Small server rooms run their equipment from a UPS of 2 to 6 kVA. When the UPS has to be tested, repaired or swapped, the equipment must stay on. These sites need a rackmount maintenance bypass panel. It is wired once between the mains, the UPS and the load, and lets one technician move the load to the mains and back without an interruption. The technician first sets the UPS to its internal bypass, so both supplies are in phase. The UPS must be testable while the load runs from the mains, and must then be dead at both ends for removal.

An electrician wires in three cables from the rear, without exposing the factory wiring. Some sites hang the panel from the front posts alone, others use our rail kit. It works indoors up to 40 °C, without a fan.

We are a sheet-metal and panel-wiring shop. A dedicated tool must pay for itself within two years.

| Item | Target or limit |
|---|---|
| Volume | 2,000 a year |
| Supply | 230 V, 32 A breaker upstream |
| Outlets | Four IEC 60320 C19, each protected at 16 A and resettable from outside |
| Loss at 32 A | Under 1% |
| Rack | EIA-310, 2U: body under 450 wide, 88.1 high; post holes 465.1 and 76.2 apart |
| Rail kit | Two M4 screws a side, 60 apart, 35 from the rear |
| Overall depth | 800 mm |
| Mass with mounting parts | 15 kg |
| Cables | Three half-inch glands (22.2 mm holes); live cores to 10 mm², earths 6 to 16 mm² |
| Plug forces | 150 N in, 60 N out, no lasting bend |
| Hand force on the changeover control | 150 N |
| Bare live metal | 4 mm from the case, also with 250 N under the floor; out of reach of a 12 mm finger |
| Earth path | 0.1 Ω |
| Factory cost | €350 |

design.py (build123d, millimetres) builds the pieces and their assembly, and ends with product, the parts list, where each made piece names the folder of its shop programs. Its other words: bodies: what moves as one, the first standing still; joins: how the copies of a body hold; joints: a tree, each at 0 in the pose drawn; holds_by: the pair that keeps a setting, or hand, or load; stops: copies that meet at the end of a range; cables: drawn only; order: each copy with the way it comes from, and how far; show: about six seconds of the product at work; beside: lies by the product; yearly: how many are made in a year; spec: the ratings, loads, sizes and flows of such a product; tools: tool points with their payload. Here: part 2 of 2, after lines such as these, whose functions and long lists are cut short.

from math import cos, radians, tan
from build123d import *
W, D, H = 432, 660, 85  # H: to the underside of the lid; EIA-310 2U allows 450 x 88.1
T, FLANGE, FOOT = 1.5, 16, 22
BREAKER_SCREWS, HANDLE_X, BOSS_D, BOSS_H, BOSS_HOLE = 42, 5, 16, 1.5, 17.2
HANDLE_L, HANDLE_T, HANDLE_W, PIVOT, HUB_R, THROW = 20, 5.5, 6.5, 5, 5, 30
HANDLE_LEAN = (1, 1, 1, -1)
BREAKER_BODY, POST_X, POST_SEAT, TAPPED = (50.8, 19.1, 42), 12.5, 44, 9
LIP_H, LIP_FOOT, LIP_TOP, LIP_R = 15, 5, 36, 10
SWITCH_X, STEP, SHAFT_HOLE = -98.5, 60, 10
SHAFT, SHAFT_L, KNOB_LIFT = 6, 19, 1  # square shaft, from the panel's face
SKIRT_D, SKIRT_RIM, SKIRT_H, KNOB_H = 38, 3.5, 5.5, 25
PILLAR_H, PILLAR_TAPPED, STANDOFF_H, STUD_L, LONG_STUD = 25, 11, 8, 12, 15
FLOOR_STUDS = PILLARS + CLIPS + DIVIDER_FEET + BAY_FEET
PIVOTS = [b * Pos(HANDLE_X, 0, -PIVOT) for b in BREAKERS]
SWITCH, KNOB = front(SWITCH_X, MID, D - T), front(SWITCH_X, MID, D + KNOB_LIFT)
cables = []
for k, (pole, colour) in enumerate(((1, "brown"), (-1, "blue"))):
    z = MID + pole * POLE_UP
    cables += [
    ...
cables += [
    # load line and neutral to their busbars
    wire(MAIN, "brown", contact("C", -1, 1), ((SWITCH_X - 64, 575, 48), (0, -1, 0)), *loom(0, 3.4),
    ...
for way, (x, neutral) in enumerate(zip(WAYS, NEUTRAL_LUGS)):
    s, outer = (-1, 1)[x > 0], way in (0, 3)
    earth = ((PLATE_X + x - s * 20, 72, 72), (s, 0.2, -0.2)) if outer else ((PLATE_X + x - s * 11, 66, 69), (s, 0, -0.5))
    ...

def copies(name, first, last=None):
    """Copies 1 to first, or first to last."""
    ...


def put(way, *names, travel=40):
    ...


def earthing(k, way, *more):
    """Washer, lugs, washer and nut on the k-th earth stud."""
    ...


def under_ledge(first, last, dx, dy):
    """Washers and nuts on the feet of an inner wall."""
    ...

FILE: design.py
def thread(d, start, end, male=False):
    return {"male": male, "d": d, "pitch": {3: 0.5, 4: 0.7}[d], "from": start, "to": end}


def made(folder, material="steel DC01", finish="#2d2e2d paint"):
    return {"folder": folder, "material": material, "finish": finish}


def bought(name, material, finish, grams, *threads):
    return {"bought": name, "material": material, "finish": finish, "grams": grams, "threads": list(threads)}

ABOVE, BELOW, REAR, FRONT, LEFT, RIGHT = [0, 0, 1], [0, 0, -1], [0, -1, 0], [0, 1, 0], [-1, 0, 0], [1, 0, 0]
BREAKER_UNIT = "magnetic circuit breaker, 1 pole, 250 V 16 A, toggle handle, screw terminals"
SWITCH_UNIT = "rotary cam switch, 6 poles, 3 detented positions, make before break, 690 V 40 A, terminals for 2 x 10 mm2"
CHASSIS_INSERTS = [*copies("Floor stud", len(FLOOR_STUDS)), *copies("Block stud", 2), *copies("Standoff", 2), *copies("Earth stud", 3)]
LOOSE_KIT = [*copies("Rack ear", 2), "Lock plate-1", *copies("Ear screw", 8)]

product = {
    "name": "Rack maintenance bypass panel, 2U, 230 V 32 A",
    "yearly": 2000,
    "pieces": {
        "Chassis": made("chassis"),
        "Front panel": made("front_panel"),
        "Lid": made("lid"),
        "Access cover": made("access_cover"),
        "Outlet plate": made("outlet_plate"),
        "Outlet rail": made("outlet_rail"),
        "Wiring cover": made("wiring_cover"),
        "Divider": made("divider", "galvanised steel DX51D", "zinc steel"),
        "Bay wall": made("bay_wall", "galvanised steel DX51D", "zinc steel"),
        "Rack ear": made("rack_ear", "mild steel S235"),
        "Guard": made("guard", finish="#222222 paint"),
        "Knob": made("knob", "PA6-GF30 V0", "#202222 plastic"),
        "Lock eye": made("lock_eye"),
        "Lock plate": made("lock_plate"),
        "Line busbar": made("line_busbar", "copper", "tin"),
        "Neutral busbar": made("neutral_busbar", "brass C360", "tin"),
        "Earth bar": made("earth_bar", "brass C360", "tin"),
        "Insulating sheet": made("insulating_sheet", "PC V0", "#d8d8d0 plastic"),
        # The outlet's spring contacts are left undrawn
        "Outlet": bought("IEC 60320 C19 outlet, screw flange, 250 V 16 A", "PA6 V0", "#3c3d3a plastic", 28),
        "Receptacle": bought("insulated crimp receptacle clip 6.3 x 0.8, 4 to 6 mm2", "brass C260", "#d8b820 plastic", 1.5),
        "Breaker": bought(BREAKER_UNIT, "bakelite", "#1e1e1e plastic", 68,
                          *[thread(3, [s * BREAKER_SCREWS / 2, 0, 0], [s * BREAKER_SCREWS / 2, 0, -TAPPED]) for s in (-1, 1)],
                          *[thread(4, [s * POST_X, 0, -POST_SEAT], [s * POST_X, 0, TAPPED - POST_SEAT]) for s in (-1, 1)]),
        "Breaker handle": bought(BREAKER_UNIT, "PA6 V0", "#2a2a2a plastic", 2),
        "Switch": bought(SWITCH_UNIT, "PA6-GF30 V0", "#8c9094 plastic", 380),
        "Switch shaft": bought(SWITCH_UNIT, "steel C45", "zinc steel", 20, thread(3, [0, 0, T + SHAFT_L], [0, 0, T + SHAFT_L - TAPPED])),
        "Terminal block": bought("screw terminal block, 6 ways, 10 mm2, 450 V 57 A", "PA6 V0", "#e4e0d0 plastic", 150),
        "Pillar": bought("insulating pillar M4 x 25", "PBT-GF30 V0", "#a03020 plastic", 12,
                         thread(4, [0, 0, 0], [0, 0, PILLAR_TAPPED]), thread(4, [0, 0, PILLAR_H], [0, 0, PILLAR_H - PILLAR_TAPPED])),
        "Bushing": bought("snap bushing 32", "PA6 V0", "black plastic", 2),
        "Cable clip": bought("P-clip 13", "PA6 V0", "black plastic", 1),
        **dict.fromkeys(("Ring lug", "Branch lug"), bought("crimp ring terminal M4, 4 to 6 mm2", "copper", "tin", 2)),
        **dict.fromkeys(("Feed lug", "Twin lug"), bought("crimp ring terminal M4, 8 to 10 mm2", "copper", "tin", 3)),
        **dict.fromkeys(("Floor stud", "Earth stud"), {"bought": "STUD M4x12"}),
        "Cover earth stud": {"bought": "STUD M4x12", "finish": "#2d2e2d paint"},
        "Panel stud": {"bought": "STUD M4x15", "finish": "#2d2e2d paint"},
        "Block stud": {"bought": "STUD M4x15"},
        "Weld stud": bought("weld stud ISO 13918 PT M4x12, unplated", "cold-heading steel C10C", "steel", 1.2, thread(4, [0, 0, 1.5], [0, 0, STUD_L], True)),
        "Standoff": {"bought": "STANDOFF M4x8"},
        **dict.fromkeys(("Nut", "Earth nut"), {"bought": "ISO4032 M4"}),
        "Lock nut": {"bought": "ISO10511 M4"},
        "Washer": {"bought": "ISO7089 M4"},
        "Clinch nut": {"bought": "CLINCH M4"},
        **dict.fromkeys(("Lock washer", "Earth washer", "Plate washer", "Busbar washer"), bought("toothed lock washer M4", "spring steel", "zinc steel", 0.1)),
        "Breaker washer": bought("toothed lock washer M3", "spring steel", "zinc steel", 0.1),
        "Knob washer": {"bought": "DIN137 M3"},
        "Plate screw": {"bought": "ISO7045 M4x8"},
        "Busbar screw": {"bought": "ISO7045 M4x8"},
        "Fixing screw": {"bought": "ISO7045 M4x12"},
        "Earth bar screw": {"bought": "ISO7045 M4x20"},
        "Terminal screw": {"bought": "ISO7045 M5x16"},
        "Earth screw": {"bought": "ISO7045 M4x8"},
        "Ear screw": {"bought": "ISO7045 M4x8"},
        "Outlet screw": {"bought": "ISO7045 M3x8"},
        "Breaker screw": {"bought": "ISO7045 M3x8"},
        "Knob screw": {"bought": "ISO7045 M3x8"},
        "Case screw": bought("countersunk cross-head screw M3x6, undercut head 5.6 x 1.1 for thin sheet", "cold-heading steel C10C", "blackened steel", 0.4,
                             thread(3, [0, 0, -1.1], [0, 0, -6], True)),
    },
    "bodies": {
        "case": ["Chassis-1"],
        "knob": ["Knob-1", "Switch shaft-1", "Knob washer-1", "Knob screw-1"],
        **{f"handle {k}": [f"Breaker handle-{k}"] for k in range(1, 5)},
    },
    "joins": [
        *[[c, "Chassis-1", "press"] for c in CHASSIS_INSERTS],
        *[[c, "Front panel-1", "press"] for c in [*copies("Panel stud", 4), "Earth stud-4"]],
        ["Earth stud-5", "Outlet rail-1", "press"],
        ["Cover earth stud-1", "Lid-1", "press"],
        ["Cover earth stud-2", "Access cover-1", "press"],
        ["Clinch nut-1", "Outlet plate-1", "press"],
        ["Clinch nut-2", "Line busbar-1", "press"],
        ["Bushing-1", "Bay wall-1", "snap"],
        *[[f"Receptacle-{k + 1}", f"Outlet-{k // 3 + 1}", "clamp"] for k in range(12)],  # their rolled springs grip the tabs
        ["Outlet rail-1", "Outlet plate-1", "weld"],  # five spots along the flange: at both ends and between the windows
        ["Weld stud-1", "Wiring cover-1", "weld"],  # capacitor discharge
        ["Lock eye-1", "Front panel-1", "weld"],
    ],

    "joints": [
        # Normal at -60, Test at 0, Bypass at +60; detents and end stops are inside the switch
        {"name": "selector", "type": "hinge", "on": "case", "moves": "knob", "at": list(KNOB.position), "axis": REAR,
         "range": [-STEP, STEP], "holds_by": ["Switch shaft-1", "Switch-1"]},
        *[{"name": f"breaker {k}", "type": "hinge", "on": "case", "moves": f"handle {k}", "at": list(p.position), "axis": [0, 0, -lean],
           "range": [0, 2 * THROW], "holds_by": [f"Breaker handle-{k}", f"Breaker-{k}"]} for k, (p, lean) in enumerate(zip(PIVOTS, HANDLE_LEAN), 1)],
    ],
    "stops": [{"joint": f"breaker {k}", "at": at, "between": [f"Breaker handle-{k}", f"Breaker-{k}"]} for k in range(1, 5) for at in (0, 2 * THROW)],
    "cables": cables,
    "beside": LOOSE_KIT,  # the installer screws the ears to the sides; the lock plate is for use in Bypass
    # Lugs come crimped on their wires, and all clinched parts go in before the coat; each is listed by its sheet or screw
    "order": [
        {"put": ["Chassis-1"]},
        put(BELOW, CHASSIS_INSERTS),
        put(ABOVE, "Divider-1", "Insulating sheet-1", "Bay wall-1", travel=100),
        *under_ledge(1, 3, -15, 0),
        *under_ledge(4, 6, 30, 20),
        *[step for k in (1, 2, 3) for step in earthing(k, ABOVE)],
        put(LEFT, "Bushing-1"),
        put(ABOVE, copies("Pillar", 2), "Terminal block-1", "Earth bar-1", travel=100),
        put(ABOVE, "Neutral busbar-1", travel=100),
        put(ABOVE, copies("Washer", 5, 6), copies("Busbar washer", 19, 22), travel=100),
        put(ABOVE, copies("Lock nut", 5, 6), copies("Fixing screw", 2), copies("Earth bar screw", 2), copies("Terminal screw", 3), travel=100),
        {"group": "front", "steps": [
            {"put": ["Front panel-1"]},
            put(FRONT, "Lock eye-1"),
            put(FRONT, copies("Panel stud", 4)),
            put(BELOW, "Earth stud-4"),
            *earthing(4, ABOVE),
            put(REAR, "Switch-1", "Switch shaft-1"),
            put(REAR, copies("Washer", 4), travel=100),
            put(REAR, copies("Lock nut", 4), travel=100),
            *[put(FRONT, name) for name in ("Knob-1", "Knob washer-1", "Knob screw-1")],
        ]},
        put(FRONT, "@front", travel=100),
        put(BELOW, copies("Case screw", 2)),
        put(LEFT, copies("Case screw", 3, 4)),
        put(RIGHT, copies("Case screw", 5, 6)),
        {"group": "comb", "steps": [{"put": ["Line busbar-1"]}, put(REAR, "Clinch nut-2")]},
        {"group": "outlets", "steps": [
            {"put": ["Outlet plate-1"]},
            put(FRONT, "Outlet rail-1"),
            put(FRONT, "Clinch nut-1"),
            put(ABOVE, "Earth stud-5"),
            *earthing(8, BELOW, *copies("Twin lug", 2)),
            put(REAR, copies("Outlet", 4), "Washer-9"),
            put(REAR, copies("Outlet screw", 8), "Earth screw-1"),
            *[{"put": [f"Breaker-{k}", f"Breaker handle-{k}"], "path": [[0, BOSS_H, 0], [-8 * lean, 14, 0], [0, 40, 0]]} for k, lean in enumerate(HANDLE_LEAN, 1)],
            *[{"put": [f"Guard-{k}"], "path": [[8 * lean, -14, 0], [0, -30, 0]]} for k, lean in enumerate(HANDLE_LEAN, 1)],
            put(REAR, copies("Breaker washer", 8)),
            put(REAR, copies("Breaker screw", 8)),
            put(FRONT, "@comb"),
            put(FRONT, "Feed lug-2", copies("Branch lug", 5, 8), copies("Receptacle", 12)),
            put(FRONT, copies("Busbar washer", 9)),
            put(FRONT, copies("Busbar screw", 9)),
        ]},
        put(ABOVE, "@outlets", travel=100),
        {"group": "wiring", "steps": [{"put": ["Wiring cover-1"]}, put(FRONT, "Weld stud-1"), *earthing(7, FRONT)]},
        put(REAR, "@wiring"),
        put(REAR, copies("Plate washer", 8)),
        put(REAR, copies("Plate screw", 8)),
        put(ABOVE, copies("Ring lug", 9, 12), "Feed lug-1", copies("Branch lug", 4), copies("Cable clip", 2), travel=100),
        put(ABOVE, copies("Busbar washer", 10, 18), copies("Washer", 7, 8), travel=100),
        put(ABOVE, copies("Busbar screw", 10, 18), copies("Lock nut", 7, 8), travel=100),
        {"group": "lid", "steps": [{"put": ["Lid-1"]}, put(ABOVE, "Cover earth stud-1"), *earthing(5, BELOW)]},
        put(ABOVE, "@lid", travel=180),
        {"group": "access", "steps": [{"put": ["Access cover-1"]}, put(ABOVE, "Cover earth stud-2"), *earthing(6, BELOW)]},
        put(ABOVE, "@access", travel=180),
        put(ABOVE, copies("Case screw", 7, 20)),
        put(ABOVE, LOOSE_KIT),
    ],
    "show": [
        {"move": {"breaker 4": 2 * THROW}, "seconds": 0.7},
        {"move": {"selector": -STEP}, "seconds": 1},
        {"move": {"selector": 0}, "seconds": 1},
        {"move": {"selector": STEP}, "seconds": 1},
        {"move": {"breaker 1": 2 * THROW, "breaker 2": 2 * THROW, "breaker 3": 2 * THROW}, "seconds": 0.7},
        {"move": {"breaker 1": 0, "breaker 2": 0, "breaker 3": 0}, "seconds": 0.7},
        {"move": {"selector": 0, "breaker 4": 0}, "seconds": 1},
    ],
    "spec": {
        "size": [W, LIP_H + D + KNOB_LIFT + KNOB_H, H + T], "volts": 230, "watts": 25, "ip": 20,  # size: without the ears; watts: its own loss at 32 A
        "grams": 12950,  # with 500 of harness and 350 of loose parts
        "amps": {"Line busbar-1": 32, "Neutral busbar-1": 32},  # the site's 32 A breaker guards the supply; each outlet has one of 16 A
        # The screws, washers and nut that hold these are live with them
        "live": dict.fromkeys(["Line busbar-1", "Neutral busbar-1", *copies("Feed lug", 2), *copies("Branch lug", 8)], 230),
        "loads": [{"joint": "selector", "newton_metres": 5}, {"on": "Outlet-2", "newtons": 150, "way": FRONT}, {"on": "Outlet-2", "newtons": 60, "way": REAR}],
        "mates": [["Outlet-1", "C19"], ["Chassis-1", "rack 19 2U"], ["Chassis-1", "M4"]],
        "swap": {"pull": FRONT, "grip": "Chassis-1", "tools": True},  # hardwired: it is isolated and unwired first
    },
}
